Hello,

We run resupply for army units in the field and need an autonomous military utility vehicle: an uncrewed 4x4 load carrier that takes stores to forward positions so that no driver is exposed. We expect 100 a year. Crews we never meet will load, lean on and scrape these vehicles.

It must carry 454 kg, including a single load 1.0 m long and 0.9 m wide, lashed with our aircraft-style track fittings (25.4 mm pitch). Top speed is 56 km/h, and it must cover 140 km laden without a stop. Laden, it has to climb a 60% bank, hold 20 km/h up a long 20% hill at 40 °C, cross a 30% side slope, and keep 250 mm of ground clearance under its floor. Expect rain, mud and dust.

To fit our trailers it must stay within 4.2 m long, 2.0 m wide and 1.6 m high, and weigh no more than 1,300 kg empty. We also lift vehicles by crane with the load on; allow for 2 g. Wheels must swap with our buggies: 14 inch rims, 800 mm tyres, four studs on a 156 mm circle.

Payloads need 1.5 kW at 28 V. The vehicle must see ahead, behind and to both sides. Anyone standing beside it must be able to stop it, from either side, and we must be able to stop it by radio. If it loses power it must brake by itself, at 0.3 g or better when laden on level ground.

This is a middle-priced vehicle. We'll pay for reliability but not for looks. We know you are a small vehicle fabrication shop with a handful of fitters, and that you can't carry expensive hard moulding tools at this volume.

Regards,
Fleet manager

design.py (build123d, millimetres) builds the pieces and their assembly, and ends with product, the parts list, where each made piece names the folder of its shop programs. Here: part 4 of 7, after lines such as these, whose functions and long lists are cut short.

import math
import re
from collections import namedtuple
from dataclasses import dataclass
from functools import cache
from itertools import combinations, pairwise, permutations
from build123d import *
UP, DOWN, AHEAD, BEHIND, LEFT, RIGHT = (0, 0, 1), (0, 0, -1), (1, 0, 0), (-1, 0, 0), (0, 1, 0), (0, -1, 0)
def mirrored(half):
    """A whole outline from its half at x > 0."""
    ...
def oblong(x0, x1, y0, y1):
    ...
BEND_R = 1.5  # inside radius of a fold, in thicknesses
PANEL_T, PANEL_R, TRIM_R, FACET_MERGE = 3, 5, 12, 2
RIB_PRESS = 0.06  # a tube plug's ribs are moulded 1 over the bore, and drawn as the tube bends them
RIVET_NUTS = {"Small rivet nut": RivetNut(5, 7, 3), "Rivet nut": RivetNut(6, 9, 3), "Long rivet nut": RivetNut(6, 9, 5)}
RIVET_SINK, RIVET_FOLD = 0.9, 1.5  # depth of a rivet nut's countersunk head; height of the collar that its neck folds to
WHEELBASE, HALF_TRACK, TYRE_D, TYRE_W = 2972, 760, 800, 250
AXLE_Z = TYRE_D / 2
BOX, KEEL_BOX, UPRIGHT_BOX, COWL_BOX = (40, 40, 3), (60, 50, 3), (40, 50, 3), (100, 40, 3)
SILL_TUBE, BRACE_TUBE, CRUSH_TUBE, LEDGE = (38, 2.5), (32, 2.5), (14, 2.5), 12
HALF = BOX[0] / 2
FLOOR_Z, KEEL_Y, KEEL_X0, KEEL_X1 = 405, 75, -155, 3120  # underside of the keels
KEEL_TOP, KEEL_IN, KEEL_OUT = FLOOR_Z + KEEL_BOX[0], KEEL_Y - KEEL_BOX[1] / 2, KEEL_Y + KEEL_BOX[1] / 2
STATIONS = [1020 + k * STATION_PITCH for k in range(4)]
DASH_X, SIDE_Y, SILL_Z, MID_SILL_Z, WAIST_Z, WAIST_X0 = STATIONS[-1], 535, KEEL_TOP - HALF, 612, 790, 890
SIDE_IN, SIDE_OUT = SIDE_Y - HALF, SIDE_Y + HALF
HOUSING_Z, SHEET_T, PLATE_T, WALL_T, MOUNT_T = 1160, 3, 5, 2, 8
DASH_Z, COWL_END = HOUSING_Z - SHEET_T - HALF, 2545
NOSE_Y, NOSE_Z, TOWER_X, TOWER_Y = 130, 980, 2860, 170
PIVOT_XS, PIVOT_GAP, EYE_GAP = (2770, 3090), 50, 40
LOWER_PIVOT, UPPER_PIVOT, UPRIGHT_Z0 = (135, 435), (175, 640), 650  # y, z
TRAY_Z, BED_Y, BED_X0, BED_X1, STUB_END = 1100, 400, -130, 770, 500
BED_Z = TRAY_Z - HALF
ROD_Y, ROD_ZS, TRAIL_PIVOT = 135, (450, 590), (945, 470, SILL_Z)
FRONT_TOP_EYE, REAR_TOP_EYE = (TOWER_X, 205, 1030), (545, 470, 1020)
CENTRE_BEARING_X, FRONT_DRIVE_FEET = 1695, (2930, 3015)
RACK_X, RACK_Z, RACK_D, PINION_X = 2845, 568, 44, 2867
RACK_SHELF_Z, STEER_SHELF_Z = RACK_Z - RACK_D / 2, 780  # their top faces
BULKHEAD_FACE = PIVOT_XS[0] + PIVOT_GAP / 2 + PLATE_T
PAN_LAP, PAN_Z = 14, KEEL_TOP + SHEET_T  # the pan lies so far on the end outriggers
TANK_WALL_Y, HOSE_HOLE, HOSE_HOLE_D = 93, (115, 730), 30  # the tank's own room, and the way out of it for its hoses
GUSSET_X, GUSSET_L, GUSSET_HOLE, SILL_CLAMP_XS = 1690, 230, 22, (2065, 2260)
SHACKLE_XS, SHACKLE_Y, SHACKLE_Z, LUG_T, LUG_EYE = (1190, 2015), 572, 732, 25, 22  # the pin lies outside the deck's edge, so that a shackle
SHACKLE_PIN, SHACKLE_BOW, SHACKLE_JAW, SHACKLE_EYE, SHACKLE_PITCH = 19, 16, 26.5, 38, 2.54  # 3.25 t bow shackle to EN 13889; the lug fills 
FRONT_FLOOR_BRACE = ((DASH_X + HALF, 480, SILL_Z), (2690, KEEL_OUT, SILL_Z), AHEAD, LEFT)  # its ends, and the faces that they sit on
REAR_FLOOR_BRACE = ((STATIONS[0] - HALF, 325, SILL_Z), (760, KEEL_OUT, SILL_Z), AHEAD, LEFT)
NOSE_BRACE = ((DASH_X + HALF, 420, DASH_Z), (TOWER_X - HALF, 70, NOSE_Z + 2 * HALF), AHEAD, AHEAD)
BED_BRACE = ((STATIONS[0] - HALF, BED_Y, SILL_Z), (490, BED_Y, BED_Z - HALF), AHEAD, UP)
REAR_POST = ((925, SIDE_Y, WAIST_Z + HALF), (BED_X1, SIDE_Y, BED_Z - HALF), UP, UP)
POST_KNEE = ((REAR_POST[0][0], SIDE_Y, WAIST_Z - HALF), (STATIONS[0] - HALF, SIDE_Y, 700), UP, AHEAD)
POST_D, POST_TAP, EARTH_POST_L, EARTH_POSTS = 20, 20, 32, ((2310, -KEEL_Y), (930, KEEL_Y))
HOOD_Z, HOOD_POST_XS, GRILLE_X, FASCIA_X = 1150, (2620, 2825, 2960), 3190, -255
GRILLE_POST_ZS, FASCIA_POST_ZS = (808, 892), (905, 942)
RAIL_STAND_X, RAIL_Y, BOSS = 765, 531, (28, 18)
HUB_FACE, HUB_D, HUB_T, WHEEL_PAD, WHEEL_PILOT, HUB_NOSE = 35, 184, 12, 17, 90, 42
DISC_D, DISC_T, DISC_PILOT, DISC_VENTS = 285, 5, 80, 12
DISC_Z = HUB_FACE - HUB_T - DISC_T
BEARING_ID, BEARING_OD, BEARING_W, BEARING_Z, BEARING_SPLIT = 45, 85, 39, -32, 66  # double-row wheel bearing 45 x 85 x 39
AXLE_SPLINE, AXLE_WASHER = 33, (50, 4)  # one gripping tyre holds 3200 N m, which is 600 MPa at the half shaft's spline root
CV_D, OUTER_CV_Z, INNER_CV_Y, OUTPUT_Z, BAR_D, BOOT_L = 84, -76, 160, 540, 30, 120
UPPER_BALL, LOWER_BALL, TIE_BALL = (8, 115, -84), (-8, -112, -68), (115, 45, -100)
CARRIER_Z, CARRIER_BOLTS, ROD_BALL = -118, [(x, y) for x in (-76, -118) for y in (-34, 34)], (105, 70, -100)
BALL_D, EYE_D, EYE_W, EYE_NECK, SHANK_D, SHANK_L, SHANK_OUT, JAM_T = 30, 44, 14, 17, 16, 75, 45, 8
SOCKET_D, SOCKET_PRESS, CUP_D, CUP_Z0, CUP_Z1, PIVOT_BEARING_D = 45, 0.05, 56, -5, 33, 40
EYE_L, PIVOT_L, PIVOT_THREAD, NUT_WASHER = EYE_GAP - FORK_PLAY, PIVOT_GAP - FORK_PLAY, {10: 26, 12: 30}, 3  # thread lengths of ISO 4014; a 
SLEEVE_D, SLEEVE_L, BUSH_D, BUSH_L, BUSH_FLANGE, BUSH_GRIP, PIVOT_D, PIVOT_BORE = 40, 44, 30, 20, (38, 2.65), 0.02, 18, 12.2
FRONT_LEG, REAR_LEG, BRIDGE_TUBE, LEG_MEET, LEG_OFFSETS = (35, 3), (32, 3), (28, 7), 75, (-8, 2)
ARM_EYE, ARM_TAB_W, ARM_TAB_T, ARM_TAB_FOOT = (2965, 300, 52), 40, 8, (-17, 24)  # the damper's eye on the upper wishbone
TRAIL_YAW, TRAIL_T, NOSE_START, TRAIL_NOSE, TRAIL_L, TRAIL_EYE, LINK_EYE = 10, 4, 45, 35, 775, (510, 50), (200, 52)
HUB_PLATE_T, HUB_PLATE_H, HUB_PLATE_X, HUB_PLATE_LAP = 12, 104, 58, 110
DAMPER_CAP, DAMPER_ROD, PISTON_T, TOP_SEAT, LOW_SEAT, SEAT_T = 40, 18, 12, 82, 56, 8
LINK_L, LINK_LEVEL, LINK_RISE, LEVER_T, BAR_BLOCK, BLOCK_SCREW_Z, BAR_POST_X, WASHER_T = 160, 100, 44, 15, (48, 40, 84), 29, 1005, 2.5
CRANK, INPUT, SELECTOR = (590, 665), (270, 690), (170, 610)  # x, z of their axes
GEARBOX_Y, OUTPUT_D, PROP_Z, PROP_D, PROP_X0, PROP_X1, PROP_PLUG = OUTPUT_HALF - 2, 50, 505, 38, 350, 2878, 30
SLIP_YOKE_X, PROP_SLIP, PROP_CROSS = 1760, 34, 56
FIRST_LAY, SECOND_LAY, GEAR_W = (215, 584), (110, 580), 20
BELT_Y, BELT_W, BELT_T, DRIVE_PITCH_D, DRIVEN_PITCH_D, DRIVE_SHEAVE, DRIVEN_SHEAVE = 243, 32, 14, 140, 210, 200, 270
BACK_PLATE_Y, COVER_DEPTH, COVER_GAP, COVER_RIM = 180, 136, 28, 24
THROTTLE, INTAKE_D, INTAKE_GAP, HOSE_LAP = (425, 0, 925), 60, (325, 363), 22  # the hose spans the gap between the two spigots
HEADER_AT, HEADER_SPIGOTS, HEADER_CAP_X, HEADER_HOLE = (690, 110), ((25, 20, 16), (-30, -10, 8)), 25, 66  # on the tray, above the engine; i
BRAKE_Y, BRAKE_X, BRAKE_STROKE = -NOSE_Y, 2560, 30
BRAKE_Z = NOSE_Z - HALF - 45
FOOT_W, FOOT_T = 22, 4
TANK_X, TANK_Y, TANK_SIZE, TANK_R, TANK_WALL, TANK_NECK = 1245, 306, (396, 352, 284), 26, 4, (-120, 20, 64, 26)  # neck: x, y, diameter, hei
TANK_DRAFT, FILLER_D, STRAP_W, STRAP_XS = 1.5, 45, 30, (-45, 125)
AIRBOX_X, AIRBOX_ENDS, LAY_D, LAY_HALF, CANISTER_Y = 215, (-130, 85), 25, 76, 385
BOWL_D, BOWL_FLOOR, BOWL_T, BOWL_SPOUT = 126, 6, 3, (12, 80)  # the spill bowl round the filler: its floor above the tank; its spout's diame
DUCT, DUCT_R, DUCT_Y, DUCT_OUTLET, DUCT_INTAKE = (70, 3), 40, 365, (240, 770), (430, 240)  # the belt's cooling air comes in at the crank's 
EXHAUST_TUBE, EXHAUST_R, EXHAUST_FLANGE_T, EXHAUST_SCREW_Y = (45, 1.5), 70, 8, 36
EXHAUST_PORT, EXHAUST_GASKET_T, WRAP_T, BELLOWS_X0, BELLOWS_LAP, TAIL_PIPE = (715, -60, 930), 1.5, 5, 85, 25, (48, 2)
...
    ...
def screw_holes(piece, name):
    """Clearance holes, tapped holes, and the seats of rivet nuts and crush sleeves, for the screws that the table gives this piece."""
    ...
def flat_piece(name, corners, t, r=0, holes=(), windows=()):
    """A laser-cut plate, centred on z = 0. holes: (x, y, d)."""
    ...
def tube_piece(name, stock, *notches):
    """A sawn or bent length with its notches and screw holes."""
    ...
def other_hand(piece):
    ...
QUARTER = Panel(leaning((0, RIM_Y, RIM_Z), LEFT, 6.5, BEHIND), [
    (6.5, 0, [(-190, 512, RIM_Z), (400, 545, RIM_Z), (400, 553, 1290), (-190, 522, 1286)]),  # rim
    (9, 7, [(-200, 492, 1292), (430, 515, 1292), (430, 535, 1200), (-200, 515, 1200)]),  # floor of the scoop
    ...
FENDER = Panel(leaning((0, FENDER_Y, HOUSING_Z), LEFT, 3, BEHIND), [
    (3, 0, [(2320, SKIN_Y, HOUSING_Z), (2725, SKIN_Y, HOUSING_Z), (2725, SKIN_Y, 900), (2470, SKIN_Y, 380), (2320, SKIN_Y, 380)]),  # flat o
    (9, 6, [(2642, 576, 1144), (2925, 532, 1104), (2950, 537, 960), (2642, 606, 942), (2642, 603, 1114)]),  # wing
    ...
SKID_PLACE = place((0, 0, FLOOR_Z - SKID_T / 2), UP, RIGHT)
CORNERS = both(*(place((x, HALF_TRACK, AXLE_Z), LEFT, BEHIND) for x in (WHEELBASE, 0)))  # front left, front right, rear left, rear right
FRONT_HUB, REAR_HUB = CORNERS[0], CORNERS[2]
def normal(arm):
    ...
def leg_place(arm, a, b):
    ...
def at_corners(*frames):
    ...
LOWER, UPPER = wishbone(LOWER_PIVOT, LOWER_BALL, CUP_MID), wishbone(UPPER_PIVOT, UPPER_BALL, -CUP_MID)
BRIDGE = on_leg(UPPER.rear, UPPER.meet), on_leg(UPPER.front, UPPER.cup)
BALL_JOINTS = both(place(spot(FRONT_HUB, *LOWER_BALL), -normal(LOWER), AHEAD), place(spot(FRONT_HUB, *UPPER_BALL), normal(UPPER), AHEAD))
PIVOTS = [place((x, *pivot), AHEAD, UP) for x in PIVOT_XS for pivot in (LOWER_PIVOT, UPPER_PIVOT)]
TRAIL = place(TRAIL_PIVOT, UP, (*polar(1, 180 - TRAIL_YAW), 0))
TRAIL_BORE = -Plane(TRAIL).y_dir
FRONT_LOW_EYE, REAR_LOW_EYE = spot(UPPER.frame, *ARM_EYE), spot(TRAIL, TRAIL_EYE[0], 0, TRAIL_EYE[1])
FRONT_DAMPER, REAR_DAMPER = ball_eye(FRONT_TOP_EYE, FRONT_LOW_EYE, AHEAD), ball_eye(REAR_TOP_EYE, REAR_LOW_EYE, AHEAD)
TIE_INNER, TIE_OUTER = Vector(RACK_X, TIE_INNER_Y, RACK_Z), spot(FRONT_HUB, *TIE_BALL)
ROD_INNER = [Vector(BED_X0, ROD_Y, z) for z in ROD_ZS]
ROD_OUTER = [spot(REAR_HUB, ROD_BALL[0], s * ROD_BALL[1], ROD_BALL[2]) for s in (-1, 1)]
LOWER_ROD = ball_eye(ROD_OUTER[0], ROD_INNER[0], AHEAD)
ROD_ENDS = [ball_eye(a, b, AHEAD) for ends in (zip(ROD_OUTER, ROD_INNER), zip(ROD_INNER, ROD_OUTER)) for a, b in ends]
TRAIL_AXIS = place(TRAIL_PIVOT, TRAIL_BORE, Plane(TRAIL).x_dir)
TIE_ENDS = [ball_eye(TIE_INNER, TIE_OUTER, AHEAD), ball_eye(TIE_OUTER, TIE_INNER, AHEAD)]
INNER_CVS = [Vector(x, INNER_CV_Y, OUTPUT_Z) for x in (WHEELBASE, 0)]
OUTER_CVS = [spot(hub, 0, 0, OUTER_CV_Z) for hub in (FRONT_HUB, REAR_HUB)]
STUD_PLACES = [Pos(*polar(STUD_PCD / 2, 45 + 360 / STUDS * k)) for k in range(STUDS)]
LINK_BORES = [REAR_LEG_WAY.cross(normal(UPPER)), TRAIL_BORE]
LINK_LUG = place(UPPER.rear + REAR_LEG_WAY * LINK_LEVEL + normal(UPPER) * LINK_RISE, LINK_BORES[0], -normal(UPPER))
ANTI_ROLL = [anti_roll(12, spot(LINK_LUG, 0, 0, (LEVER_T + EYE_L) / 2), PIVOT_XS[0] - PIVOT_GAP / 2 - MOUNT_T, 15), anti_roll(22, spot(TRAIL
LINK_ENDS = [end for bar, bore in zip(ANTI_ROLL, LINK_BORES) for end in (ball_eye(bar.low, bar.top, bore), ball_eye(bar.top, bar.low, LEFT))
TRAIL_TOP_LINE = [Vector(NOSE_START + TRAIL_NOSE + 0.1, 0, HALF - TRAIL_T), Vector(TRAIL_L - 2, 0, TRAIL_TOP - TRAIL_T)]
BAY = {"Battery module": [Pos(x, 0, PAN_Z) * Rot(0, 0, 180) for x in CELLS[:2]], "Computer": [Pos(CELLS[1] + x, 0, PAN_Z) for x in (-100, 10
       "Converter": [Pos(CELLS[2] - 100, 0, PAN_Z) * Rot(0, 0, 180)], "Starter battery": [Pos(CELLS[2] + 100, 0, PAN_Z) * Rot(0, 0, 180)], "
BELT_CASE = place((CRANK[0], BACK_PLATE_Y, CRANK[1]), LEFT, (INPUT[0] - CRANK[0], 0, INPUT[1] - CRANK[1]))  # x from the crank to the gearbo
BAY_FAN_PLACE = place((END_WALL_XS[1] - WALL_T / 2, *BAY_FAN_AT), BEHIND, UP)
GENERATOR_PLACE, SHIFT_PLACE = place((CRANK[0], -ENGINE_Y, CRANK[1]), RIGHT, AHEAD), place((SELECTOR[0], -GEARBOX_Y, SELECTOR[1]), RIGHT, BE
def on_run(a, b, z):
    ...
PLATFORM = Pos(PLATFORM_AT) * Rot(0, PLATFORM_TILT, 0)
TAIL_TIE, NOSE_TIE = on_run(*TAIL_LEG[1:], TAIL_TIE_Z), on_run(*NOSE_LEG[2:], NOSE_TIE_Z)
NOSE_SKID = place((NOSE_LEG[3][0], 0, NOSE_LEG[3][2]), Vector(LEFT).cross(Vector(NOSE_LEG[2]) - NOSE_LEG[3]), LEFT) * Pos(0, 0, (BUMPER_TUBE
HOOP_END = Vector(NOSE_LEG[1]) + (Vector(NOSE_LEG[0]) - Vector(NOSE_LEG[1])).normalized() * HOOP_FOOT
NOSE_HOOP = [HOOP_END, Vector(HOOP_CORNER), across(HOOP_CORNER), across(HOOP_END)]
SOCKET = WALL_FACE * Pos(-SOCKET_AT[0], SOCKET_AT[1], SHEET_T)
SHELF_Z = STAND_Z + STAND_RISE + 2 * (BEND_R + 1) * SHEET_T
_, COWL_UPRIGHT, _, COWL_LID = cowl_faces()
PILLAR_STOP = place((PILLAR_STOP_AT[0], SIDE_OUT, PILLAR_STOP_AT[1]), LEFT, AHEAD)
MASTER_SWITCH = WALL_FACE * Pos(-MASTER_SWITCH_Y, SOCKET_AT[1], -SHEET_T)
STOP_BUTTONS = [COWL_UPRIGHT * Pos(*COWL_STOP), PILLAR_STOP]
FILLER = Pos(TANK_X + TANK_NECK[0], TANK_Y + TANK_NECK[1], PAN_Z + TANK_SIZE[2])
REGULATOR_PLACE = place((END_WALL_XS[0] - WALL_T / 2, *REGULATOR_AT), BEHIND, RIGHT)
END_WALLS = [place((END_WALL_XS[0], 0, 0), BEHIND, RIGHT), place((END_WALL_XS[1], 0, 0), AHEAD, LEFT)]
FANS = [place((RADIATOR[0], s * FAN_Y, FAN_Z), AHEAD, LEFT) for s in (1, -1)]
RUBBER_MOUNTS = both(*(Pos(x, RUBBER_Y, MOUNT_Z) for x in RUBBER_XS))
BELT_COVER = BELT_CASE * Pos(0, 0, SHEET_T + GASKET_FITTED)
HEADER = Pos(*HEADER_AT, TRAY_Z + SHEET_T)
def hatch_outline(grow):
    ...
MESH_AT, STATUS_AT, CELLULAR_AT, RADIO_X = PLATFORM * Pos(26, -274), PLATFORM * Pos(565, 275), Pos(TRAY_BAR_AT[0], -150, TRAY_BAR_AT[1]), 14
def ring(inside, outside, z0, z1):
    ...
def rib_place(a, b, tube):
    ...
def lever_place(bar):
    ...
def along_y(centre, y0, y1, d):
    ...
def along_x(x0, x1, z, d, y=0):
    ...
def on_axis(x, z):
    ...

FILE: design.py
# ---------------------------------------------------------------- deck and bay

def deck_panel(name, k, holes=(), windows=()):
    return flat_piece(name, oblong(DECK_SEAMS[k] + SEAM, DECK_SEAMS[k + 1] - SEAM, -DECK_HALF, DECK_HALF), DECK_T, 6, holes, windows)


def make_rear_deck():
    return deck_panel("Rear deck", 0, [(TANK_X + TANK_NECK[0], TANK_Y + TANK_NECK[1], BOWL_D)])


def make_middle_deck():
    return deck_panel("Middle deck", 1)


def make_front_deck():
    return deck_panel("Front deck", 2, windows=[[(*p, HATCH_R) for p in hatch_outline(0)]])


def make_deck_hatch():
    return flat_piece("Deck hatch", hatch_outline(-SEAM), DECK_T, HATCH_R - SEAM)


def make_hatch_frame():
    return flat_piece("Hatch frame", hatch_outline(HATCH_LAP), DECK_T, HATCH_R, windows=[hatch_outline(-HATCH_LAP)])


def make_seam_bar():
    w, h = SEAM_BAR
    return tube_piece("Seam bar", block(-w / 2, w / 2, -h / 2, h / 2, 0, 2 * (SIDE_IN - SEAM)))


def make_deck_edge():
    w, h, t = EDGE_ANGLE
    return tube_piece("Deck edge", slab([(0, 0), (w, 0), (w, t), (t, t), (t, h), (0, h)], 0, EDGE_X1 - EDGE_X0))


def track(name, pitches):
    with BuildPart() as rail:
        extrude(outline(TRACK), pitches * TRACK_PITCH)
        cut(*(rod((0, TRACK_FLOOR + 1, z), (0, 20, z), TRACK_SCALLOP) for z in ((k + 0.5) * TRACK_PITCH for k in range(pitches))))
        screw_holes(rail, name)
    return rail.part


def make_long_track():
    return track("Long track", LONG_TRACK)


def make_short_track():
    return track("Short track", SHORT_TRACK)


def make_bay_cover():
    return flat_piece("Bay cover", oblong(*BAY_COVER_XS, *COVER_ZS), SHEET_T, 8)


def make_front_bay_cover():
    return flat_piece("Front bay cover", oblong(*FRONT_COVER_XS, *COVER_ZS), SHEET_T, 8)


def make_shackle():
    w = (SHACKLE_JAW + SHACKLE_BOW) / 2
    with BuildPart() as bow:
        add(bent((SHACKLE_BOW,), [(-w, 0, 12), (-w, 0, 26), (-36, 0, 54), (-14, 0, 78), (14, 0, 78), (36, 0, 54), (w, 0, 26), (w, 0, 12)], 22))
        add([along_x(s * SHACKLE_JAW / 2, s * (SHACKLE_JAW / 2 + SHACKLE_BOW + 1), 0, SHACKLE_EYE) for s in (-1, 1)])
        cut(along_x(-40, 40, 0, SHACKLE_PIN), block(-SHACKLE_JAW / 2, SHACKLE_JAW / 2, -20, 20, -20, 20))
    return bow.part


def make_shackle_pin():
    w = SHACKLE_JAW / 2 + SHACKLE_BOW + 1
    with BuildPart() as pin:
        add([disc(SHACKLE_PIN, -w, w), disc(28, w, w + 5), block(-12, 12, -4, 4, w + 5, w + 24, 2)])
    return pin.part

# ---------------------------------------------------------------- rails

def make_upper_rail():
    return tube_piece("Upper rail", sawn(UPPER_RAIL, UPPER_RAIL_XS[1] - UPPER_RAIL_XS[0]))


def make_lower_rail():
    return tube_piece("Lower rail", sawn(LOWER_RAIL, LOWER_RAIL_XS[1] - LOWER_RAIL_XS[0]))


def tube_plug(size):
    d, wall = size
    with BuildPart() as plug:
        add([disc(d - 2 * wall - 2.4, -14, 0), *(disc(d - 2 * wall + RIB_PRESS, z, z + 1) for z in (-13, -9, -5)), turned([(0, 0), (d / 2, 0), (d / 2, 5, 4), (0, 5)])])
    return plug.part


def make_rail_plug():
    return tube_plug(UPPER_RAIL)


def make_lower_rail_plug():
    return tube_plug(LOWER_RAIL)


def make_bumper_plug():
    return tube_plug(BUMPER_TUBE)


def make_rail_plate():
    z0, z1 = LOWER_RAIL_Z + LOWER_RAIL[0] / 2, UPPER_RAIL_Z - UPPER_RAIL[0] / 2
    return flat_piece("Rail plate", oblong(-RAIL_PLATE_W / 2, RAIL_PLATE_W / 2, z0, z1), PLATE_T, holes=[(20, (z0 + z1) / 2 + dz, RAIL_PLATE_HOLE) for dz in (-14, 14)])


def make_rail_foot():
    with BuildPart() as foot:
        add(folded([(RAIL_FOOT_Y - RAIL_Y, PLATE_T / 2), (0, PLATE_T / 2), (0, UPPER_RAIL_Z - UPPER_RAIL[0] / 2 - HOUSING_Z)], PLATE_T, (RAIL_FOOT_XS[1] - RAIL_FOOT_XS[0]) / 2))
        screw_holes(foot, "Rail foot")
    return foot.part


def make_rail_lug():
    x = UPPER_RAIL_XS[0] - PLATE_T / 2 - RAIL_STAND_X
    with BuildPart() as lug:
        add(folded([(-16, PLATE_T / 2), (x, PLATE_T / 2), (x, UPPER_RAIL_Z + 22 - RAIL_LUG_Z)], PLATE_T, 32))
        screw_holes(lug, "Rail lug")
    return lug.part


def make_rail_stay():
    return tube_piece("Rail stay", bent((STAY_D,), RAIL_STAY, 2 * STAY_D))


RAIL_STAND_L = RAIL_LUG_Z - TRAY_Z - BOSS[1]


def make_rail_stand():
    with BuildPart() as stand:
        revolve(half_section([(0, 2 - BOSS[1]), (5, 2 - BOSS[1]), (6, 3 - BOSS[1]), (6, -3), (STAND_RELIEF, -3), (STAND_RELIEF, 0), (RAIL_STAND_D / 2, 0), (RAIL_STAND_D / 2, RAIL_STAND_L), (0, RAIL_STAND_L)]), Axis.Z)
        cut(tapped_blind(10, STAND_TAP, RAIL_STAND_L))
    return stand.part


# ---------------------------------------------------------------- front housing

def make_housing_wall():
    with BuildPart() as wall:
        add(folded(HOUSING_WALL, SHEET_T, HOUSING_HALF))
        cut(SOCKET * disc(SOCKET_HOLE, -8, 0), MASTER_SWITCH * disc(SWITCH_HOLE, -1, 5), block(2410, 2510, -100, 300, HOUSING_Z - 5, HOUSING_Z + 1, 15))
        screw_holes(wall, "Housing wall")
    return wall.part


def pillar_sheet():
    h, (x0, x1) = HOUSING_Z - (BEND_R + 1) * SHEET_T - DECK_TOP - 1, PILLAR_XS
    with BuildPart() as pillar:
        side = Plane((0, SIDE_OUT, DECK_TOP + 1), x_dir=BEHIND, z_dir=LEFT)
        add(slab(oblong(-x1, -x0, 0, h), 0, SHEET_T, on=side))
        cap = DASH_X - HALF - 4
        flange(side, (-x0 - 4, h), (-cap, h), -90, SIDE_OUT - HOUSING_HALF - 6, SHEET_T)
        (first, a), (second, b) = PILLAR_FOLDS
        nose = flange(side, (-x0, 0), (-x0, h), -first, oblong(0, h, 0, a), SHEET_T)
        flange(nose, (h, a), (0, a), -second, b, SHEET_T)
    return pillar.part


def make_left_pillar():
    return tube_piece("Left pillar", pillar_sheet(), PILLAR_STOP * disc(SWITCH_HOLE, 0, SHEET_T))


def make_right_pillar():
    return tube_piece("Right pillar", other_hand(pillar_sheet()))


def make_socket_plate():
    y0, y1, h = SOCKET_PLATE
    return flat_piece("Socket plate", oblong(-y1, -y0, -h, h), SHEET_T, 25, [(-SOCKET_AT[0], 0, SOCKET_HOLE), (-MASTER_SWITCH_Y, 0, SWITCH_HOLE)])


def make_payload_socket():
    with BuildPart() as socket_:
        add([block(-48, 48, -48, 48, 0, SOCKET_FLANGE, 12), disc(SOCKET_HOLE - 2, -40, 0), turned([(0, SOCKET_FLANGE), (36, SOCKET_FLANGE), (36, 34, 5), (14, 34), (14, 42), (0, 42)])])
        screw_holes(socket_, "Payload socket")
    return socket_.part


def make_gps_antenna():
    with BuildPart() as antenna:
        revolve(half_section([(0, 0), (14, 0), (14, 4), (66, 10), (68, 20, 4), (40, 28, 40), (0, 30)]), Axis.Z)
    return antenna.part


def make_gps_mast():
    with BuildPart() as mast:
        add([disc(44, 0, 6), disc(24, 0, GPS_MAST)])
        screw_holes(mast, "Gps mast")
    return mast.part


# ---------------------------------------------------------------- tail

def make_tail_tray():
    (x0, x1), (tip, w), wall = TRAY_XS, TRAY_TONGUE, [(x - TRAY_WALL[0][0], z) for x, z in TRAY_WALL]
    with BuildPart() as tray:
        extrude(outline([(tip, 0), (x1, 0), (x1, TRAY_HALF), (x0, TRAY_HALF, 6), (x0, w, 6), (tip, w, 10)]), SHEET_T)
        side = flange(Plane.XY, (x1, TRAY_HALF), (TRAY_WALL[0][0], TRAY_HALF), 90, wall, SHEET_T)
        flange(side, wall[-2], wall[-1], -90, 35, SHEET_T)
        mirror(about=Plane.XZ)
        cut(*(disc(TRAY_CABLE_D, 0, SHEET_T, TRAY_CABLE_HOLE[0], s * TRAY_CABLE_HOLE[1]) for s in (-1, 1)))
        cut(disc(DUCT[0] + 6, 0, SHEET_T, *DUCT_INTAKE), *(Pos(*HEADER_AT) * disc(d + 10, 0, SHEET_T, x, y) for x, y, d in HEADER_SPIGOTS))
        screw_holes(tray, "Tail tray")
    return tray.part


def make_tail_cowl():
    x0, x1, w = COWL_FOOT
    with BuildPart() as cowl:
        extrude(outline([(x0, -w), (x1, -w, 10), (x1, w, 10), (x0, w)]), SHEET_T)
        plane, a, b = Plane.XY, (x0, w), (x0, -w)
        for angle, length, half in COWL_FOLDS:
            a2, b2 = (w + half, length), (w - half, length)
            flare = [(2 * w + 30, 30)] * (plane == Plane.XY)
            plane = flange(plane, a, b, angle, [(0, 0), (2 * w, 0), *flare, a2, b2, *((2 * w - x, y) for x, y in flare)], SHEET_T)
            a, b, w = a2, b2, half
        over_cap = Plane(COWL_LID).to_local_coords(spot(HEADER, HEADER_CAP_X, 0, 114))
        cut(*(Pos(0, 0, -DECK_TOP) * hole for hole in (STOP_BUTTONS[0] * disc(SWITCH_HOLE, 0, SHEET_T), COWL_LID * disc(HEADER_HOLE, 0, SHEET_T, over_cap.X, over_cap.Y))))
        screw_holes(cowl, "Tail cowl")
    return cowl.part


def make_platform():
    l, w, bend = PLATFORM_L, PLATFORM_HALF, (BEND_R + 1) * SHEET_T
    drop = lambda x: (spot(PLATFORM, x, 0, SHEET_T - bend).Z - TRAY_Z - SHEET_T - bend) / math.cos(math.radians(PLATFORM_TILT))
    with BuildPart() as top:
        extrude(outline(oblong(0, l, 0, w)), SHEET_T)
        toe = [(l - 12, drop(l - 6)), (0, drop(6))]
        leg = flange(Plane.XY, (l - 6, w), (6, w), -90, [(0, 0), (l - 12, 0), *toe], SHEET_T)
        cut(slab([(60, PLATFORM_LIP), (l - 70, PLATFORM_LIP), (l - 70, drop(l) - 25), (60, drop(0) - 30)], -1, SHEET_T + 1, 15, leg))
        flange(leg, *toe, 90, 30, SHEET_T)
        flange(Plane.XY, (0, w - 6), (0, 0), -90, oblong(0, w - 6, 0, PLATFORM_LIP), SHEET_T)
        flange(Plane.XY, (l, 0), (l, w - 6), -90, oblong(0, w - 6, 0, PLATFORM_LIP), SHEET_T)
        mirror(about=Plane.XZ)
        cut(*(PLATFORM.inverse() * at * disc(8, -1, SHEET_T + 1, x) for at, x in ((MESH_AT, 14), (STATUS_AT, -14))))  # for their leads
        screw_holes(top, "Platform")
    return top.part


def make_satellite_antenna():
    l, w = DISH
    with BuildPart() as dish:
        add([casing(-l / 2, l / 2, -w / 2, w / 2, 14, 28, 5), block(-170, 170, -160, 160, 0, 15, 30)])
        screw_holes(dish, "Satellite antenna")
    return dish.part


GUARD_HOOP = [(0, s * HOOP_HALF, z) for s, z in ((1, 0), (1, HOOP_Z - TRAY_Z), (-1, HOOP_Z - TRAY_Z), (-1, 0))]


def make_guard_hoop():
    return tube_piece("Guard hoop", bent((HOOP_D,), GUARD_HOOP, 2 * HOOP_D), *(Pos(p) * Rot(180, 0, 0) * tapped_blind(8, 16, 0) for p in GUARD_HOOP[::3]))


def make_tray_bar():
    length = 2 * (TRAY_Y - SHEET_T)
    with BuildPart() as bar:
        extrude(outline(oblong(-TRAY_BAR / 2, TRAY_BAR / 2, -TRAY_BAR / 2, TRAY_BAR / 2)), length)
        cut(tapped_blind(8, 20, length), Rot(180, 0, 0) * tapped_blind(8, 20, 0))
        screw_holes(bar, "Tray bar")
    return bar.part


def stub(name, profile):
    with BuildPart() as piece:
        revolve(half_section([(0, 0), *profile, (0, profile[-1][1])]), Axis.Z)
        screw_holes(piece, name)
    return piece.part


def make_mesh_antenna():
    return stub("Mesh antenna", [(24, 0), (24, 10), (20, 14), (20, 78, 5)])


def make_cellular_antenna():
    return stub("Cellular antenna", [(12, 0), (24, 4), (24, 16), (11, 30), (11, 80, 4)])


def make_status_post():
    return stub("Status post", [(22, 0), (22, 8), (17, 12), (17, 110), (21, 114), (21, STATUS_H)])


def make_status_lens():
    return stub("Status lens", [(21, 0), (21, 30, 12)])


def make_tail_sensor_stand():
    w = STAND_HALF
    with BuildPart() as stand:
        extrude(outline(oblong(STAND_X, STAND_X + 82, -w, w)), SHEET_T)
        wall = flange(Plane.XY, (STAND_X, w), (STAND_X, -w), 90, oblong(0, 2 * w, 0, STAND_RISE), SHEET_T)
        flange(wall, (2 * w, STAND_RISE), (0, STAND_RISE), -90, STAND_SHELF, SHEET_T)
        flange(wall, (2 * w, 6), (2 * w, STAND_RISE - 6), 90, 70, SHEET_T)
        flange(wall, (0, STAND_RISE - 6), (0, 6), 90, 70, SHEET_T)
        screw_holes(stand, "Tail sensor stand")
    return stand.part


def make_tail_sensor_hood():
    (x0, x1), w, h = SENSOR_HOOD_XS, CAMERA[1] / 2 - BEND_R * SHEET_T, SENSOR_HOOD_Z - SHELF_Z - 2
    with BuildPart() as hood:
        extrude(outline(oblong(x0, x1, -w, w)), SHEET_T)
        face = flange(Plane.XY, (x0, w - 3), (x0, 3 - w), -90, h, SHEET_T)
        cut(slab(oblong(16, 2 * w - 22, 14, h - 12), -1, SHEET_T + 1, 6, face))
        flange(Plane.XY, (x1, w), (x0 + 3, w), -90, h, SHEET_T)
        flange(Plane.XY, (x0 + 3, -w), (x1, -w), -90, h, SHEET_T)
        screw_holes(hood, "Tail sensor hood")
    return hood.part


def stereo_camera(name, socket_y, bosses=()):
    """It looks along +x."""
    l, w, h = CAMERA
    with BuildPart() as camera:
        add([casing(-l / 2, l / 2, -w / 2, w / 2, 0, h, 4), along_x(-l / 2 - LEAD_SOCKET[1], 0, h / 2, LEAD_SOCKET[0], socket_y), *bosses])
        for y in (-120, -80, 0, 80, 120):  # stereo pairs and a thermal lens
            add(along_x(0, l / 2 + 3, h / 2, 26, y))
            cut(along_x(l / 2 + 1, l / 2 + 3, h / 2, 18, y))
        screw_holes(camera, name)
    return camera.part


def make_tail_camera():
    return stereo_camera("Tail camera", -60)


def make_nose_camera():
    return stereo_camera("Nose camera", 0, [disc(18, CAMERA[2] - 2, CAMERA[2] + 5, 0, y) for y in (-100, 100)])


def make_side_camera():
    with BuildPart() as camera:
        add([casing(-28, 28, -45, 45, -56, 0, 5), along_x(0, 34, -30, 28), along_x(-28 - LEAD_SOCKET[1], 0, -30, LEAD_SOCKET[0])])
        cut(along_x(32, 34, -30, 20))
        screw_holes(camera, "Side camera")
    return camera.part


def make_lidar_guard():
    with BuildPart() as guard:
        add(folded(GUARD, SHEET_T, 55))
        screw_holes(guard, "Lidar guard")
    return guard.part


def make_lidar_base():
    with BuildPart() as base:
        add([block(-52, 52, -52, 52, 0, 16, 8), disc(88, 16, 40), along_y((0, 31), 0, 44 + LEAD_SOCKET[1], LEAD_SOCKET[0])])
        add([Rot(0, 0, 20 * k) * block(40, 50, -1.5, 1.5, 16, 30) for k in range(18)])
        screw_holes(base, "Lidar base")
    return base.part


def make_lidar():
    return stub("Lidar", [(43, 0), (43, 6), (40, 8), (40, 46), (44, 48), (44, 72, 6)])


def make_radio_case():
    with BuildPart() as case:
        add([casing(-120, 120, -70, 70, -155, 0, 10), block(-123, 123, -73, 73, -22, -16, 12)])
        screw_holes(case, "Radio case")
    return case.part


def panel_switch(name):
    """Its body lies behind a sheet, and its collar in the sheet's hole."""
    l, w, h = SWITCH_BODY
    with BuildPart() as switch:
        add([block(-l / 2, l / 2, -w / 2, w / 2, -h, 0, 6), disc(SWITCH_HOLE - 1, 0, SHEET_T + 3)])
        screw_holes(switch, name)
    return switch.part


def make_stop_station():
    return panel_switch("Stop station")


def make_master_switch():
    with BuildPart() as switch:
        add([panel_switch("Master switch"), block(-5, 5, -18, 18, SHEET_T, 22, 4)])
    return switch.part


def make_stop_mushroom():
    return stub("Stop mushroom", [(12, 0), (12, 12), (20, 14), (20, 26, 8)])


# ---------------------------------------------------------------- nose sensors

def make_sensor_bar():
    def lip(a, b, square_start=False):
        a, b = Vector(a), Vector(b)
        step = (b - a).normalized() * 5
        a, b = a + step * (not square_start), b - step
        return flange(Plane.XY, tuple(a)[:2], tuple(b)[:2], -90, oblong(0, (b - a).length, 0, BAR_DEPTH), SHEET_T), (b - a).length

    with BuildPart() as bar:
        extrude(outline(BAR_PLAN), SHEET_T)
        front, l = lip(*BAR_PLAN[:2], True)
        cut(slab([(l - 145, 13, 6), (l + 1, 13), (l + 1, 44), (l - 145, 44, 6)], -1, SHEET_T + 1, on=front))
        side, l = lip(*BAR_PLAN[1:3])
        cut(slab(oblong(l / 2 - 30, l / 2 + 30, 10, 44), -1, SHEET_T + 1, 6, side))
        lip(*BAR_PLAN[2:4])
        lip(BAR_PLAN[3], (Vector(BAR_PLAN[3]) + Vector(BAR_PLAN[4])) / 2)
        mirror(about=Plane.XZ)
        screw_holes(bar, "Sensor bar")
    return bar.part


def make_sensor_strut():
    """A hat section whose cheeks stand fore and aft, so that the sensors don't nod; its feet are screwed to the frame's posts, through spacers in the hood."""
    (x0, x1), (f0, f1), t = STRUT_TOP, STRUT_FOOT, PLATE_T
    bend = (BEND_R + 1) * t
    w, h, top = STRUT_HALF - bend, BAR_Z - HOOD_Z - 2 * bend, Plane.XY.offset(BAR_Z - t)
    with BuildPart() as piece:
        add(slab(oblong(x0, x1, 0, w), 0, t, on=top))
        toe = [(f1 - x0, h), (f0 - x0, h)]
        cheek = flange(top, (x1, w), (x0, w), -90, [(0, 0), (x1 - x0, 0), (x1 - x0, 20), (f1 - x0, h - 20), *toe, (f0 - x0, h - 20)], t)
        flange(cheek, *toe, 90, STRUT_FOOT_W, t)
        mirror(about=Plane.XZ)
        screw_holes(piece, "Sensor strut")
    return piece.part


def make_hood_spacer():
    return ring(6.4, SPACER_D, 0, PANEL_T)


# ---------------------------------------------------------------- bumpers

def make_tail_bow():
    return tube_piece("Tail bow", bent(BUMPER_TUBE, TAIL_BOW, BUMPER_R))


def make_left_tail_leg():
    return tube_piece("Left tail leg", bent(BUMPER_LEG, TAIL_LEG, BUMPER_R), notch(Pos(), TAIL_LEG[0], Vector(TAIL_LEG[0]) + LEFT, BUMPER_TUBE[0]), notch(Pos(), TAIL_LEG[-1], Vector(TAIL_LEG[-1]) + LEFT, BUMPER_FOOT[0]))


def make_right_tail_leg():
    return other_hand(make_left_tail_leg())


def make_left_nose_leg():
    return tube_piece("Left nose leg", bent(BUMPER_TUBE, NOSE_LEG, BUMPER_R), notch(Pos(), NOSE_LEG[-1], Vector(NOSE_LEG[-1]) + LEFT, BUMPER_FOOT[0]))


def make_right_nose_leg():
    return other_hand(make_left_nose_leg())


def make_nose_hoop():
    way = (Vector(NOSE_LEG[0]) - HOOP_END).normalized()
    return tube_piece("Nose hoop", bent(BUMPER_LEG, NOSE_HOOP, BUMPER_R), *(notch(Pos(), m(HOOP_END), m(HOOP_END + way), BUMPER_TUBE[0]) for m in (Vector, across)))


def make_bumper_foot():
    return tube_piece("Bumper foot", sawn(BUMPER_FOOT, 2 * FOOT_HALF))


def bumper_tie(name, end, leg, d):
    at, way = aim(across(end), end, UP), (Vector(leg[-1]) - end).normalized()
    return tube_piece(name, sawn(BUMPER_TIE, 2 * end.Y), *(notch(at, m(end), m(end + way), d) for m in (Vector, across)))


def make_tail_tie():
    return bumper_tie("Tail tie", TAIL_TIE, TAIL_LEG, BUMPER_LEG[0])


def make_nose_tie():
    return bumper_tie("Nose tie", NOSE_TIE, NOSE_LEG, BUMPER_TUBE[0])


def bumper_ear(name, x, foot, tie):
    """From the bumper's plate at x to the foot tube and the tie, which lie in its notches."""
    corners = [(x, foot[2] - 24), (foot[0], foot[2] - 24), (foot[0], foot[2] + 24), (tie.X, tie.Z - 18), (tie.X, tie.Z + 18), (x, tie.Z + 18)]
    return flat_piece(name, corners, PLATE_T, holes=[(foot[0], foot[2], BUMPER_FOOT[0]), (tie.X, tie.Z, BUMPER_TIE[0])])


def make_tail_ear():
    return bumper_ear("Tail ear", KEEL_X0 - PLATE_T, TAIL_LEG[-1], TAIL_TIE)


def make_nose_ear():
    return bumper_ear("Nose ear", KEEL_X1 + PLATE_T, NOSE_LEG[-1], NOSE_TIE)


def make_tail_bumper_plate():
    return flat_piece("Tail bumper plate", oblong(-BUMPER_PLATE_HALF, BUMPER_PLATE_HALF, FLOOR_Z, TAIL_TIE_Z + 25), PLATE_T, 10)


def make_nose_bumper_plate():
    return flat_piece("Nose bumper plate", oblong(-BUMPER_PLATE_HALF, BUMPER_PLATE_HALF, FLOOR_Z, NOSE_TIE_Z + 58), PLATE_T, 10)


def make_nose_skid():
    """It lies on the legs' fronts; the bumper's lower bolts are reached through its window."""
    on_plate = lambda z: Plane(NOSE_SKID).to_local_coords(on_run(*NOSE_LEG[2:], z))
    bolts = on_plate(BUMPER_BOLT_Z).Y + 5
    return flat_piece("Nose skid", mirrored([(p.X + 8, p.Y) for p in map(on_plate, NOSE_SKID_ZS)]), SHEET_T, 12, windows=[oblong(-36, 36, bolts - 18, bolts + 18)])


def make_tail_stay():
    return flat_piece("Tail stay", TAIL_STAY, PLATE_T, holes=[(TAIL_BOW[1][0], TAIL_BOW[1][2], BUMPER_TUBE[0])])


# ---------------------------------------------------------------- vehicle interface

def corners_of(x, y):
    return [(sx * x, sy * y) for sx in (-1, 1) for sy in (-1, 1)]


def box_room():
    """The box's inside, round the corner posts for the lid's screws."""
    x, y = BOX_SIZE[0] / 2, BOX_SIZE[1] / 2
    corner = [(x - BOX_WALL, y - 14, 4.5), (x - 14, y - 14, 4), (x - 14, y - BOX_WALL, 4.5)]
    return mirrored([*((u, -v, r) for u, v, r in reversed(corner)), *corner])


def make_lid_gasket():
    l, w, _ = BOX_SIZE
    return flat_piece("Lid gasket", oblong(-l / 2, l / 2, -w / 2, w / 2), GASKET_T, BOX_R, windows=[box_room()])


def make_interface_box():
    (l, w, h), k = BOX_SIZE, BOX_WALL
    with BuildPart() as box:
        extrude(outline(oblong(-l / 2, l / 2, -w / 2, w / 2), BOX_R), h)
        extrude(outline(oblong(-l / 2, l / 2, -w / 2 - BOX_FOOT, w / 2 + BOX_FOOT), BOX_R), FOOT_T)
        cut(slab(box_room(), BOX_FLOOR, h))
        add([disc(9, BOX_FLOOR, BOX_FLOOR + BOX_BOSS, *p) for p in corners_of(*BOARD_HOLES)])
        cut(*(Pos(*p) * tapped_blind(3, BOARD_TAP, BOX_FLOOR + BOX_BOSS) for p in corners_of(*BOARD_HOLES)), *(Pos(*p) * tapped_blind(4, 12, h) for p in corners_of(*LID_SCREWS)))
        cut(*(along_y((x, GLAND_Z), -w / 2, k - w / 2, 20) for x in GLAND_XS))
        screw_holes(box, "Interface box")
    return box.part


def make_interface_lid():
    l, w, _ = BOX_SIZE
    return flat_piece("Interface lid", oblong(-l / 2, l / 2, -w / 2, w / 2), SHEET_T, BOX_R)


def make_interface_board():
    with BuildPart() as board:
        extrude(outline(oblong(-BOARD[0] / 2, BOARD[0] / 2, -BOARD[1] / 2, BOARD[1] / 2)), BOARD_T)
        cut(*(disc(3.2, 0, BOARD_T, *p) for p in corners_of(*BOARD_HOLES)))
    return board.part


def make_large_washer():
    return ring(6.4, 18, 0, LARGE_WASHER_T)


def make_gland():
    with BuildPart() as gland:
        add([disc(20, -8, 0), slab(hexagon(24), 0, 5), turned([(0, 5), (11.5, 5), (11.5, 24, 5), (0, 24)])])
        cut(disc(12.5, -8, 24))
    return gland.part


# ---------------------------------------------------------------- standard fasteners

def rivet_thread(name):
    """Where a rivet nut's thread begins and ends, below the face of its wall."""
    nut = RIVET_NUTS[name]
    return -nut.wall - RIVET_FOLD, -nut.wall - RIVET_FOLD - nut.d - 2


def rivet_nut(name):
    """As set: its head sunk in the wall's face, its neck folded behind the wall."""
    nut, (fold, end) = RIVET_NUTS[name], rivet_thread(name)
    with BuildPart() as piece:
        add([rivet_seat(nut), disc(1.35 * nut.hole, fold, -nut.wall), disc(nut.hole - 0.1, end, fold)])
        cut(disc(nut.d, end, 0), disc(0.8 * nut.hole, fold, 0))
    return piece.part


def make_small_rivet_nut():
    return rivet_nut("Small rivet nut")


def make_rivet_nut():
    return rivet_nut("Rivet nut")


def make_long_rivet_nut():
    return rivet_nut("Long rivet nut")


def lock_nut(bolt):
    kind, d, _ = screw_size(bolt)
    return f"{'Combi' if kind == 'ISO4014' else 'ISO7040'} M{d}"


def fastener_words(size):
    """A screw or nut as it is bought."""
    kind, d, length = re.fullmatch(r"(\w+) M(\d+)x?(\d*)", size).groups()
    d, length = int(d), int(length or 0)
    if kind not in ("ISO4014", "Combi"):
        return {"bought": size}
    what, thread = ((f"hexagon bolt with plain shank, ISO 4014 M{d} x {length}, class 10.9", male(d, (0, 0, -length), (0, 0, PIVOT_THREAD[d] - length))) if length
                    else (f"prevailing-torque lock nut M{d} with captive washer, class 10", female(d, (0, 0, NUT_WASHER), (0, 0, NUT_WASHER + d))))
    return {"bought": what, "finish": ZINC, "grams": round(standard(size).volume * 0.00785), "threads": [thread]}


@cache
def standard(size):
    """An ISO screw or nut, plain to its sizes."""
    kind, d, length = re.fullmatch(r"(\w+) M(\d+)x?(\d*)", size).groups()
    d, length = int(d), int(length or 0)
    flats = {3: 5.5, 4: 7, 5: 8, 6: 10, 8: 13, 10: 16, 12: 18, 16: 24, 20: 30}[d]
    key = lambda af, z0, z1: cut(slab(hexagon(af), z0, z1))
    with BuildPart() as piece:
        if length:
            add(disc(d, -length, 0))
        if kind in ("ISO4014", "ISO4017"):
            add(slab(hexagon(flats), 0, {8: 5.3, 10: 6.4, 12: 7.5}[d]))
        elif kind == "ISO4762":
            add(disc({3: 5.5, 4: 7, 5: 8.5, 6: 10, 8: 13, 10: 16, 12: 18}[d], 0, d))
            key({3: 2.5, 4: 3, 5: 4, 6: 5, 8: 6, 10: 8, 12: 10}[d], d / 2, d)
        elif kind == "ISO7380":
            r, h = {4: 3.8, 5: 4.75, 6: 5.25, 8: 7}[d], 0.55 * d
            add(turned([(0, 0), (r, 0), (r, 0.15 * h), (0.8 * r, 0.65 * h), (0.45 * r, h), (0, h)]))
            key(0.62 * d, 0.3 * h, h)
        elif kind == "ISO10642":
            add(turned([(0, 0), (1.12 * d, 0), (d / 2, -0.62 * d), (0, -0.62 * d)]))
            key(0.6 * d, -0.4 * d, 0)
        elif kind == "Combi":
            add([disc(2 * d, 0, NUT_WASHER), slab(hexagon(flats), NUT_WASHER, NUT_WASHER + d)])
            cut(disc(d, 0, 2 * d), disc(d + 1, 0, NUT_WASHER))
        else:
            h = d / 2 if kind == "ISO4035" else 0.9 * d
            add([slab(hexagon(flats), 0, h), *([disc(0.93 * flats, h, 1.2 * d)] if kind == "ISO7040" else [])])
            cut(disc(d, 0, 2 * d))
    return piece.part


# ---------------------------------------------------------------- where each copy stands; left and right copies alternate

PLACES = {
    # Frame
    "Keel": both(place((KEEL_X0, KEEL_Y, FLOOR_Z + KEEL_BOX[0] / 2), AHEAD, UP)),
    "Keel tie": [place((x, -KEEL_IN, SILL_Z), LEFT, UP) for x in STATIONS],
    "Outrigger": both(*(place((x, KEEL_OUT, SILL_Z), LEFT, UP) for x in STATIONS)),
    "Bay post": both(*(place((x, SIDE_Y, SILL_Z), UP, LEFT) for x in STATIONS[:-1])),
    "Dash post": both(place((DASH_X, SIDE_Y, SILL_Z), UP, LEFT)),
    "Dash bar": [place((DASH_X, -SIDE_Y, DASH_Z), LEFT, UP)],
    "Sill": both(*(place((x + HALF, SIDE_Y, z), AHEAD, UP) for z in (SILL_Z, MID_SILL_Z) for x in STATIONS[:-1])),
    "Sill gusset": both(place((GUSSET_X, SIDE_Y, (SILL_Z + MID_SILL_Z) / 2), RIGHT, AHEAD), flat=True),
    "Sill clamp": both(*(place((x, SIDE_Y, MID_SILL_Z), AHEAD, DOWN) for x in SILL_CLAMP_XS)),
    "Waist rail": both(place((WAIST_X0, SIDE_Y, WAIST_Z), AHEAD, LEFT)),
    "Deck bearer": [place((x, -SIDE_IN, WAIST_Z), LEFT, UP) for x in STATIONS[:-1]],
    "Dash tie": [place((DASH_X, -SIDE_IN, z), LEFT, UP) for z in (WAIST_Z, NOSE_Z)],
    "Cowl rail": both(place((DASH_X + HALF, SIDE_OUT - COWL_BOX[0] / 2, DASH_Z), AHEAD, LEFT)),
    "Nose rail": both(place((DASH_X + HALF, NOSE_Y, NOSE_Z), AHEAD, UP)),
    "Nose upright": both(*(place((x, NOSE_Y, UPRIGHT_Z0), UP, LEFT) for x in PIVOT_XS)),
    "Tower bar": [place((TOWER_X, -TOWER_Y, NOSE_Z + 2 * HALF), LEFT, UP)],
    "Bulkhead": [place((x + s * (PIVOT_GAP + PLATE_T) / 2, 0, 0), AHEAD, LEFT) for x in PIVOT_XS for s in (-1, 1)],
    "Rod plate": [place((BED_X0 + s * (EYE_GAP + PLATE_T) / 2, 0, 0), AHEAD, LEFT) for s in (-1, 1)],
    "Damper tab": both(*(place(Vector(eye) + (s * (EYE_GAP + PLATE_T) / 2, 0, 0), AHEAD, way) for eye, way in ((FRONT_TOP_EYE, RIGHT), (REAR_TOP_EYE, UP)) for s in (-1, 1))),
    "Pivot tab": both(*(place(Vector(TRAIL_PIVOT) + (0, s * (EYE_GAP + PLATE_T) / 2, 0), LEFT, AHEAD) for s in (-1, 1))),
    "Front floor brace": both(strut_place(FRONT_FLOOR_BRACE)),
    "Rear floor brace": both(strut_place(REAR_FLOOR_BRACE)),
    "Nose brace": both(strut_place(NOSE_BRACE)),
    "Bed brace": both(strut_place(BED_BRACE)),
    "Rear post": both(strut_place(REAR_POST)), "Post knee": both(strut_place(POST_KNEE)),
    "Deck ledge": [place((x, -SIDE_IN, WAIST_Z + HALF - LEDGE / 2), LEFT, UP) for x in (STATIONS[2] + HALF + LEDGE / 2, DASH_X - HALF - LEDGE / 2)],
    "Earth post": [Pos(*p, KEEL_TOP) for p in EARTH_POSTS], "Earth lug": [Pos(*p, KEEL_TOP + EARTH_POST_L) * Rot(0, 0, 180) for p in EARTH_POSTS],
    "Bed bar": [place((BED_X1, -SIDE_OUT, BED_Z), LEFT, UP)],
    "Bed rail": both(place((BED_X0 + HALF, BED_Y, BED_Z), AHEAD, UP)),
    "Bed tie": [place((REAR_TOP_EYE[0], HALF - BED_Y, BED_Z), LEFT, UP)],
    "Tail bar": [place((BED_X0, -BED_Y - HALF, BED_Z), LEFT, UP)],
    "Tower stub": both(place((REAR_TOP_EYE[0], BED_Y + HALF, BED_Z), LEFT, UP)),
    "Tail upright": both(place((BED_X0, KEEL_Y, KEEL_TOP), UP, AHEAD)),
    "Mount plate": [Pos(x, 0, KEEL_TOP + MOUNT_T / 2) for x in (CENTRE_BEARING_X, *FRONT_DRIVE_FEET)],
    "Mount pad": [at * Pos(0, 0, -MOUNT_T / 2) for at in RUBBER_MOUNTS], "Rubber mount": RUBBER_MOUNTS,
    "Rack shelf": [place((BULKHEAD_FACE, 0, RACK_SHELF_Z - MOUNT_T / 2), UP, RIGHT)],
    "Steering shelf": [place((PIVOT_XS[0] + PIVOT_GAP / 2, 0, STEER_SHELF_Z - MOUNT_T / 2), UP, RIGHT)],
    "Floor pan": both(Pos(0, 0, PAN_Z - SHEET_T / 2), flat=True),
    "Bay wall": both(place((0, SIDE_IN - WALL_T / 2, 0), RIGHT, AHEAD), flat=True),
    "Bay end wall": END_WALLS, "Loom grommet": END_WALLS, "Wall grommet": [at * Pos(-HOSE_HOLE[0], HOSE_HOLE[1]) for at in END_WALLS],
    "Tank wall": [place((0, TANK_WALL_Y, 0), RIGHT, AHEAD)],
    "Shackle lug": both(*(place((x, SHACKLE_Y, SHACKLE_Z), AHEAD, LEFT) for x in SHACKLE_XS), flat=True),
    "Cowl post": both(*(place((BED_X1 + HALF, y, COWL_POST_Z), AHEAD, UP) for y in COWL_POST_YS)),
    "Hood post": both(*(Pos(x, NOSE_Y, NOSE_Z + HALF) for x in HOOD_POST_XS)),
    "Grille post": both(*(place((PIVOT_XS[1] + PIVOT_GAP / 2, NOSE_Y + 6, z), AHEAD, UP) for z in GRILLE_POST_ZS)),
    "Fascia post": both(*(place((BED_X0 - HALF, KEEL_Y, z), BEHIND, UP) for z in FASCIA_POST_ZS)),
    "Rail boss": both(Pos(RAIL_STAND_X, RAIL_Y, TRAY_Z)),
    "Rear skid": [SKID_PLACE], "Middle skid": [SKID_PLACE], "Front skid": [SKID_PLACE],
    # Wheel ends
    **{name: CORNERS for name in ("Tyre", "Wheel", "Bead ring", "Hub", "Caliper", "Bearing inner ring", "Bearing outer ring", "Outer joint")},
    "Bearing circlip": at_corners(Pos(0, 0, BEARING_Z + BEARING_W)),
    "Brake disc": at_corners(Pos(0, 0, DISC_Z + DISC_T / 2)),
    "Axle washer": at_corners(Pos(0, 0, HUB_NOSE)),
    "Axle nut": at_corners(Pos(0, 0, HUB_NOSE + AXLE_WASHER[1])),
    "Wheel nut": at_corners(*STUD_PLACES), "Wheel stud": at_corners(*STUD_PLACES),
    "Left knuckle": CORNERS[:1], "Right knuckle": CORNERS[1:2], "Carrier": CORNERS[2:],
    **{name: both(*(place(p, LEFT, UP) for p in INNER_CVS)) for name in ("Inner joint", "Plug ring")},
    "Inner bar": both(*(aim(a, b, AHEAD) for a, b in zip(INNER_CVS, OUTER_CVS))),
    "Outer bar": both(*(aim(b, a, AHEAD) for a, b in zip(INNER_CVS, OUTER_CVS))),
    # Front suspension
    "Pivot sleeve": both(*PIVOTS), "Pivot tube": both(*PIVOTS),

    "Pivot bush": both(*(p * Rot(turn, 0, 0) * Pos(0, 0, SLEEVE_L / 2) for turn in (0, 180) for p in PIVOTS)),
    "Joint cup": both(*(place(arm.cup, normal(arm), AHEAD) for arm in (LOWER, UPPER))),
    "Ball joint": BALL_JOINTS, "Joint circlip": [at * Pos(0, 0, CUP_Z1) for at in BALL_JOINTS],
    "Ball joint stud": both(place(spot(FRONT_HUB, *LOWER_BALL), DOWN, AHEAD), place(spot(FRONT_HUB, *UPPER_BALL), UP, AHEAD)),
    "Lower front leg": both(leg_place(LOWER, LOWER.front, LOWER.cup)), "Lower rear leg": both(leg_place(LOWER, LOWER.rear, LOWER.meet)),
    "Upper front leg": both(leg_place(UPPER, UPPER.front, UPPER.cup)), "Upper rear leg": both(leg_place(UPPER, UPPER.rear, UPPER.meet)),
    "Damper bridge": both(leg_place(UPPER, *BRIDGE)),
    "Arm tab": both(*(place(FRONT_LOW_EYE + (s * (EYE_GAP + ARM_TAB_T) / 2, 0, 0), AHEAD, -normal(UPPER)) for s in (-1, 1)), flat=True),
    "Leg rib": both(rib_place(UPPER.front, UPPER.cup, FRONT_LEG), rib_place(UPPER.rear, UPPER.meet, REAR_LEG), flat=True),
    "Front damper": both(FRONT_DAMPER), "Front damper rod": both(FRONT_DAMPER), **{name: both(FRONT_DAMPER * Pos(0, 0, TOP_SEAT)) for name in ("Front spring", "Front collar")},
    "Front damper ball": both(place(FRONT_TOP_EYE, AHEAD), place(FRONT_LOW_EYE, AHEAD)),
    # Rear suspension
    "Trailing side": both(*(TRAIL * place((0, s * (EYE_GAP + TRAIL_T) / 2, 0), RIGHT, AHEAD) for s in (-1, 1)), flat=True),
    "Trailing top": both(TRAIL * place(TRAIL_TOP_LINE[0], (TRAIL_TOP_LINE[1] - TRAIL_TOP_LINE[0]).cross(Vector(LEFT)), TRAIL_TOP_LINE[1] - TRAIL_TOP_LINE[0])),
    "Trailing bottom": both(TRAIL), "Trailing nose": both(TRAIL * place((NOSE_START, 0, 0), AHEAD, UP)),
    **{name: both(TRAIL_AXIS, flat=True) for name in ("Trailing neck", "Trailing eye", "Pivot bearing")}, "Pivot bearing ball": both(place(TRAIL_PIVOT, LEFT)),
    "Hub plate": both(place((0, HALF_TRACK + CARRIER_Z - HUB_PLATE_T / 2, AXLE_Z), LEFT, AHEAD)),
    "Lower radius rod": both(LOWER_ROD), "Upper radius rod": both(ROD_ENDS[1] * Pos(0, 0, SHANK_OUT)),
    "Rod end": both(*ROD_ENDS, TIE_ENDS[0], *LINK_ENDS),
    "Rod end ball": both(*(place(p, AHEAD) for p in (*ROD_OUTER, *ROD_INNER)), place(TIE_INNER, AHEAD),
                         *(at for bar, bore in zip(ANTI_ROLL, LINK_BORES) for at in (place(bar.low, bore), place(bar.top, LEFT)))),
    "Jam nut": both(*(p * Pos(0, 0, SHANK_OUT - JAM_T) for p in (*ROD_ENDS, TIE_ENDS[0], *LINK_ENDS, TIE_ENDS[1]))),
    "Rear damper": both(REAR_DAMPER), "Rear damper rod": [REAR_DAMPER, opposite(REAR_DAMPER) * Rot(0, 0, -2 * TRAIL_YAW)],
    **{name: both(REAR_DAMPER * Pos(0, 0, TOP_SEAT)) for name in ("Rear spring", "Rear collar")},
    "Rear damper ball": both(place(REAR_TOP_EYE, AHEAD), place(REAR_LOW_EYE, TRAIL_BORE)),
    # Anti-roll bars
    **{f"{side} {end} bar": [place((bar.end.X, 0, bar.end.Z), way, Plane(lever_place(bar)).x_dir)] for end, bar in zip(("front", "rear"), ANTI_ROLL) for side, way in (("Left", LEFT), ("Right", RIGHT))},
    **{f"{end} lever": both(lever_place(bar), flat=True) for end, bar in zip(("Front", "Rear"), ANTI_ROLL)},
    "Bar block": both(*(place(bar.block, LEFT, AHEAD) for bar in ANTI_ROLL)), "Bar washer": both(*(place(bar.end, LEFT) for bar in ANTI_ROLL)),
    "Bar post": [place((BAR_POST_X + MOUNT_T / 2, s * ANTI_ROLL[1].block.Y, 0), AHEAD, LEFT) for s in (1, -1)],
    "Bar bracket": both(place((PIVOT_XS[0] - (PIVOT_GAP + MOUNT_T) / 2, 0, ANTI_ROLL[0].end.Z), AHEAD, LEFT), flat=True),
    "Link lug": both(LINK_LUG), "Link": both(*(end * Pos(0, 0, SHANK_OUT) for end in LINK_ENDS[::2])),
    # Steering
    "Tie rod": both(TIE_ENDS[0] * Pos(0, 0, SHANK_OUT)), "Tie rod end": both(aim(TIE_OUTER, TIE_INNER, UP)), "Tie rod stud": both(place(TIE_OUTER, UP, AHEAD)),
    "Rack housing": [Pos(RACK_X, 0, RACK_Z)], "Rack": [Pos(RACK_X, 0, RACK_Z)], "Pinion": [Pos(PINION_X, 0, RACK_Z)], "Steering shaft": [Pos(PINION_X, 0, 0)],
    "Steering unit": [Pos(PINION_X, 0, STEER_SHELF_Z) * Rot(0, 0, -90)], "Steering output": [Pos(PINION_X, 0, STEER_SHELF_Z)],
    # Power train
    **{name: [Pos()] for name in ("Engine", "Gearbox", "Front drive", "Radiator", "Silencer", "Exhaust wrap", "Belt inlet duct", "Belt outlet duct")},
    "Crankshaft": [place((CRANK[0], 0, CRANK[1]), LEFT, AHEAD)], "Gearbox input": [place((INPUT[0], 0, INPUT[1]), LEFT, AHEAD)],
    "Drive pulley": [place((CRANK[0], BELT_Y, CRANK[1]), LEFT, AHEAD)], "Driven pulley": [place((INPUT[0], BELT_Y, INPUT[1]), LEFT, AHEAD)],
    "Drive belt": [BELT_CASE * Pos(0, 0, BELT_Y - BACK_PLATE_Y)], "Belt back plate": [BELT_CASE], "Belt cover": [BELT_COVER],
    "Belt gasket": [BELT_CASE * Pos(0, 0, SHEET_T)], "Belt air filter": [Pos(*DUCT_INTAKE, TRAY_Z + SHEET_T)],
    "First lay shaft": [on_axis(*FIRST_LAY)], "Second lay shaft": [on_axis(*SECOND_LAY)], "Gearbox output": [on_axis(0, OUTPUT_Z)], "Front drive output": [on_axis(WHEELBASE, OUTPUT_Z)],
    "Gearbox pinion": [place((PROP_X0, 0, PROP_Z), AHEAD, UP)], "Front drive pinion": [place((PROP_X1, 0, PROP_Z), BEHIND, UP)],
    "Rear propeller shaft": [place((PROP_X0, 0, PROP_Z), AHEAD, UP)], "Front propeller shaft": [place((SLIP_YOKE_X, 0, PROP_Z), AHEAD, UP)],
    "Centre bearing": [Pos(CENTRE_BEARING_X, 0, 0)],
    "Generator": [GENERATOR_PLACE], "Generator rotor": [GENERATOR_PLACE], "Charge regulator": [REGULATOR_PLACE],
    "Throttle body": [Pos(THROTTLE)], "Throttle valve": [Pos(THROTTLE) * Pos(-10, 0, 0)],
    "Shift motor": [SHIFT_PLACE], "Shift shaft": [SHIFT_PLACE],
    "Exhaust pipe": [Pos()], "Exhaust flange": [place(Vector(EXHAUST[0]) + (EXHAUST_FLANGE_T / 2, 0, 0), AHEAD, LEFT)],
    "Exhaust gasket": [place(Vector(EXHAUST_PORT) + (EXHAUST_GASKET_T / 2, 0, 0), AHEAD, LEFT)], "Exhaust bellows": [place((BELLOWS_X0 - BELLOWS_LAP, *EXHAUST[-1][1:]), AHEAD, RIGHT)],
    "Fan shroud": FANS, "Fan": FANS, "Header tank": [HEADER], "Vapour canister": [Pos(RADIO_X, CANISTER_Y, BED_Z - HALF)],
    "Airbox": [Pos(AIRBOX_X, 0, TRAY_Z)],
    **{name: [Pos(BRAKE_X, BRAKE_Y, BRAKE_Z)] for name in ("Brake actuator", "Brake pushrod", "Master cylinder")},
    **BAY,
    "Fuel tank": [Pos(TANK_X, TANK_Y, PAN_Z)], **{name: [FILLER * Pos(0, 0, TANK_NECK[3])] for name in ("Fuel cap", "Cap seal")}, "Spill bowl": [FILLER],
    **{name: [Pos(TANK_X + PUMP_AT[0], TANK_Y + PUMP_AT[1], PAN_Z + TANK_SIZE[2])] for name in ("Fuel pump", "Pump seal")}, "Bay fan frame": [BAY_FAN_PLACE], "Bay fan": [BAY_FAN_PLACE],
    "Bay fan filter": [BAY_FAN_PLACE * place((0, 0, -WALL_T), DOWN, AHEAD)],
    "Tank stop": [place((TANK_X + s * (TANK_SIZE[0] / 2 - 2.2 + PLATE_T / 2), TANK_Y, PAN_Z), AHEAD, LEFT) for s in (-1, 1)],
    "Tank strap": [place((TANK_X + x, TANK_Y, PAN_Z), UP, LEFT) for x in STRAP_XS],
    # Panels and lamps
    "Left quarter": [QUARTER.plane.location], "Right quarter": [opposite(QUARTER.plane.location)],
    "Left fender": [FENDER.plane.location], "Right fender": [opposite(FENDER.plane.location)],
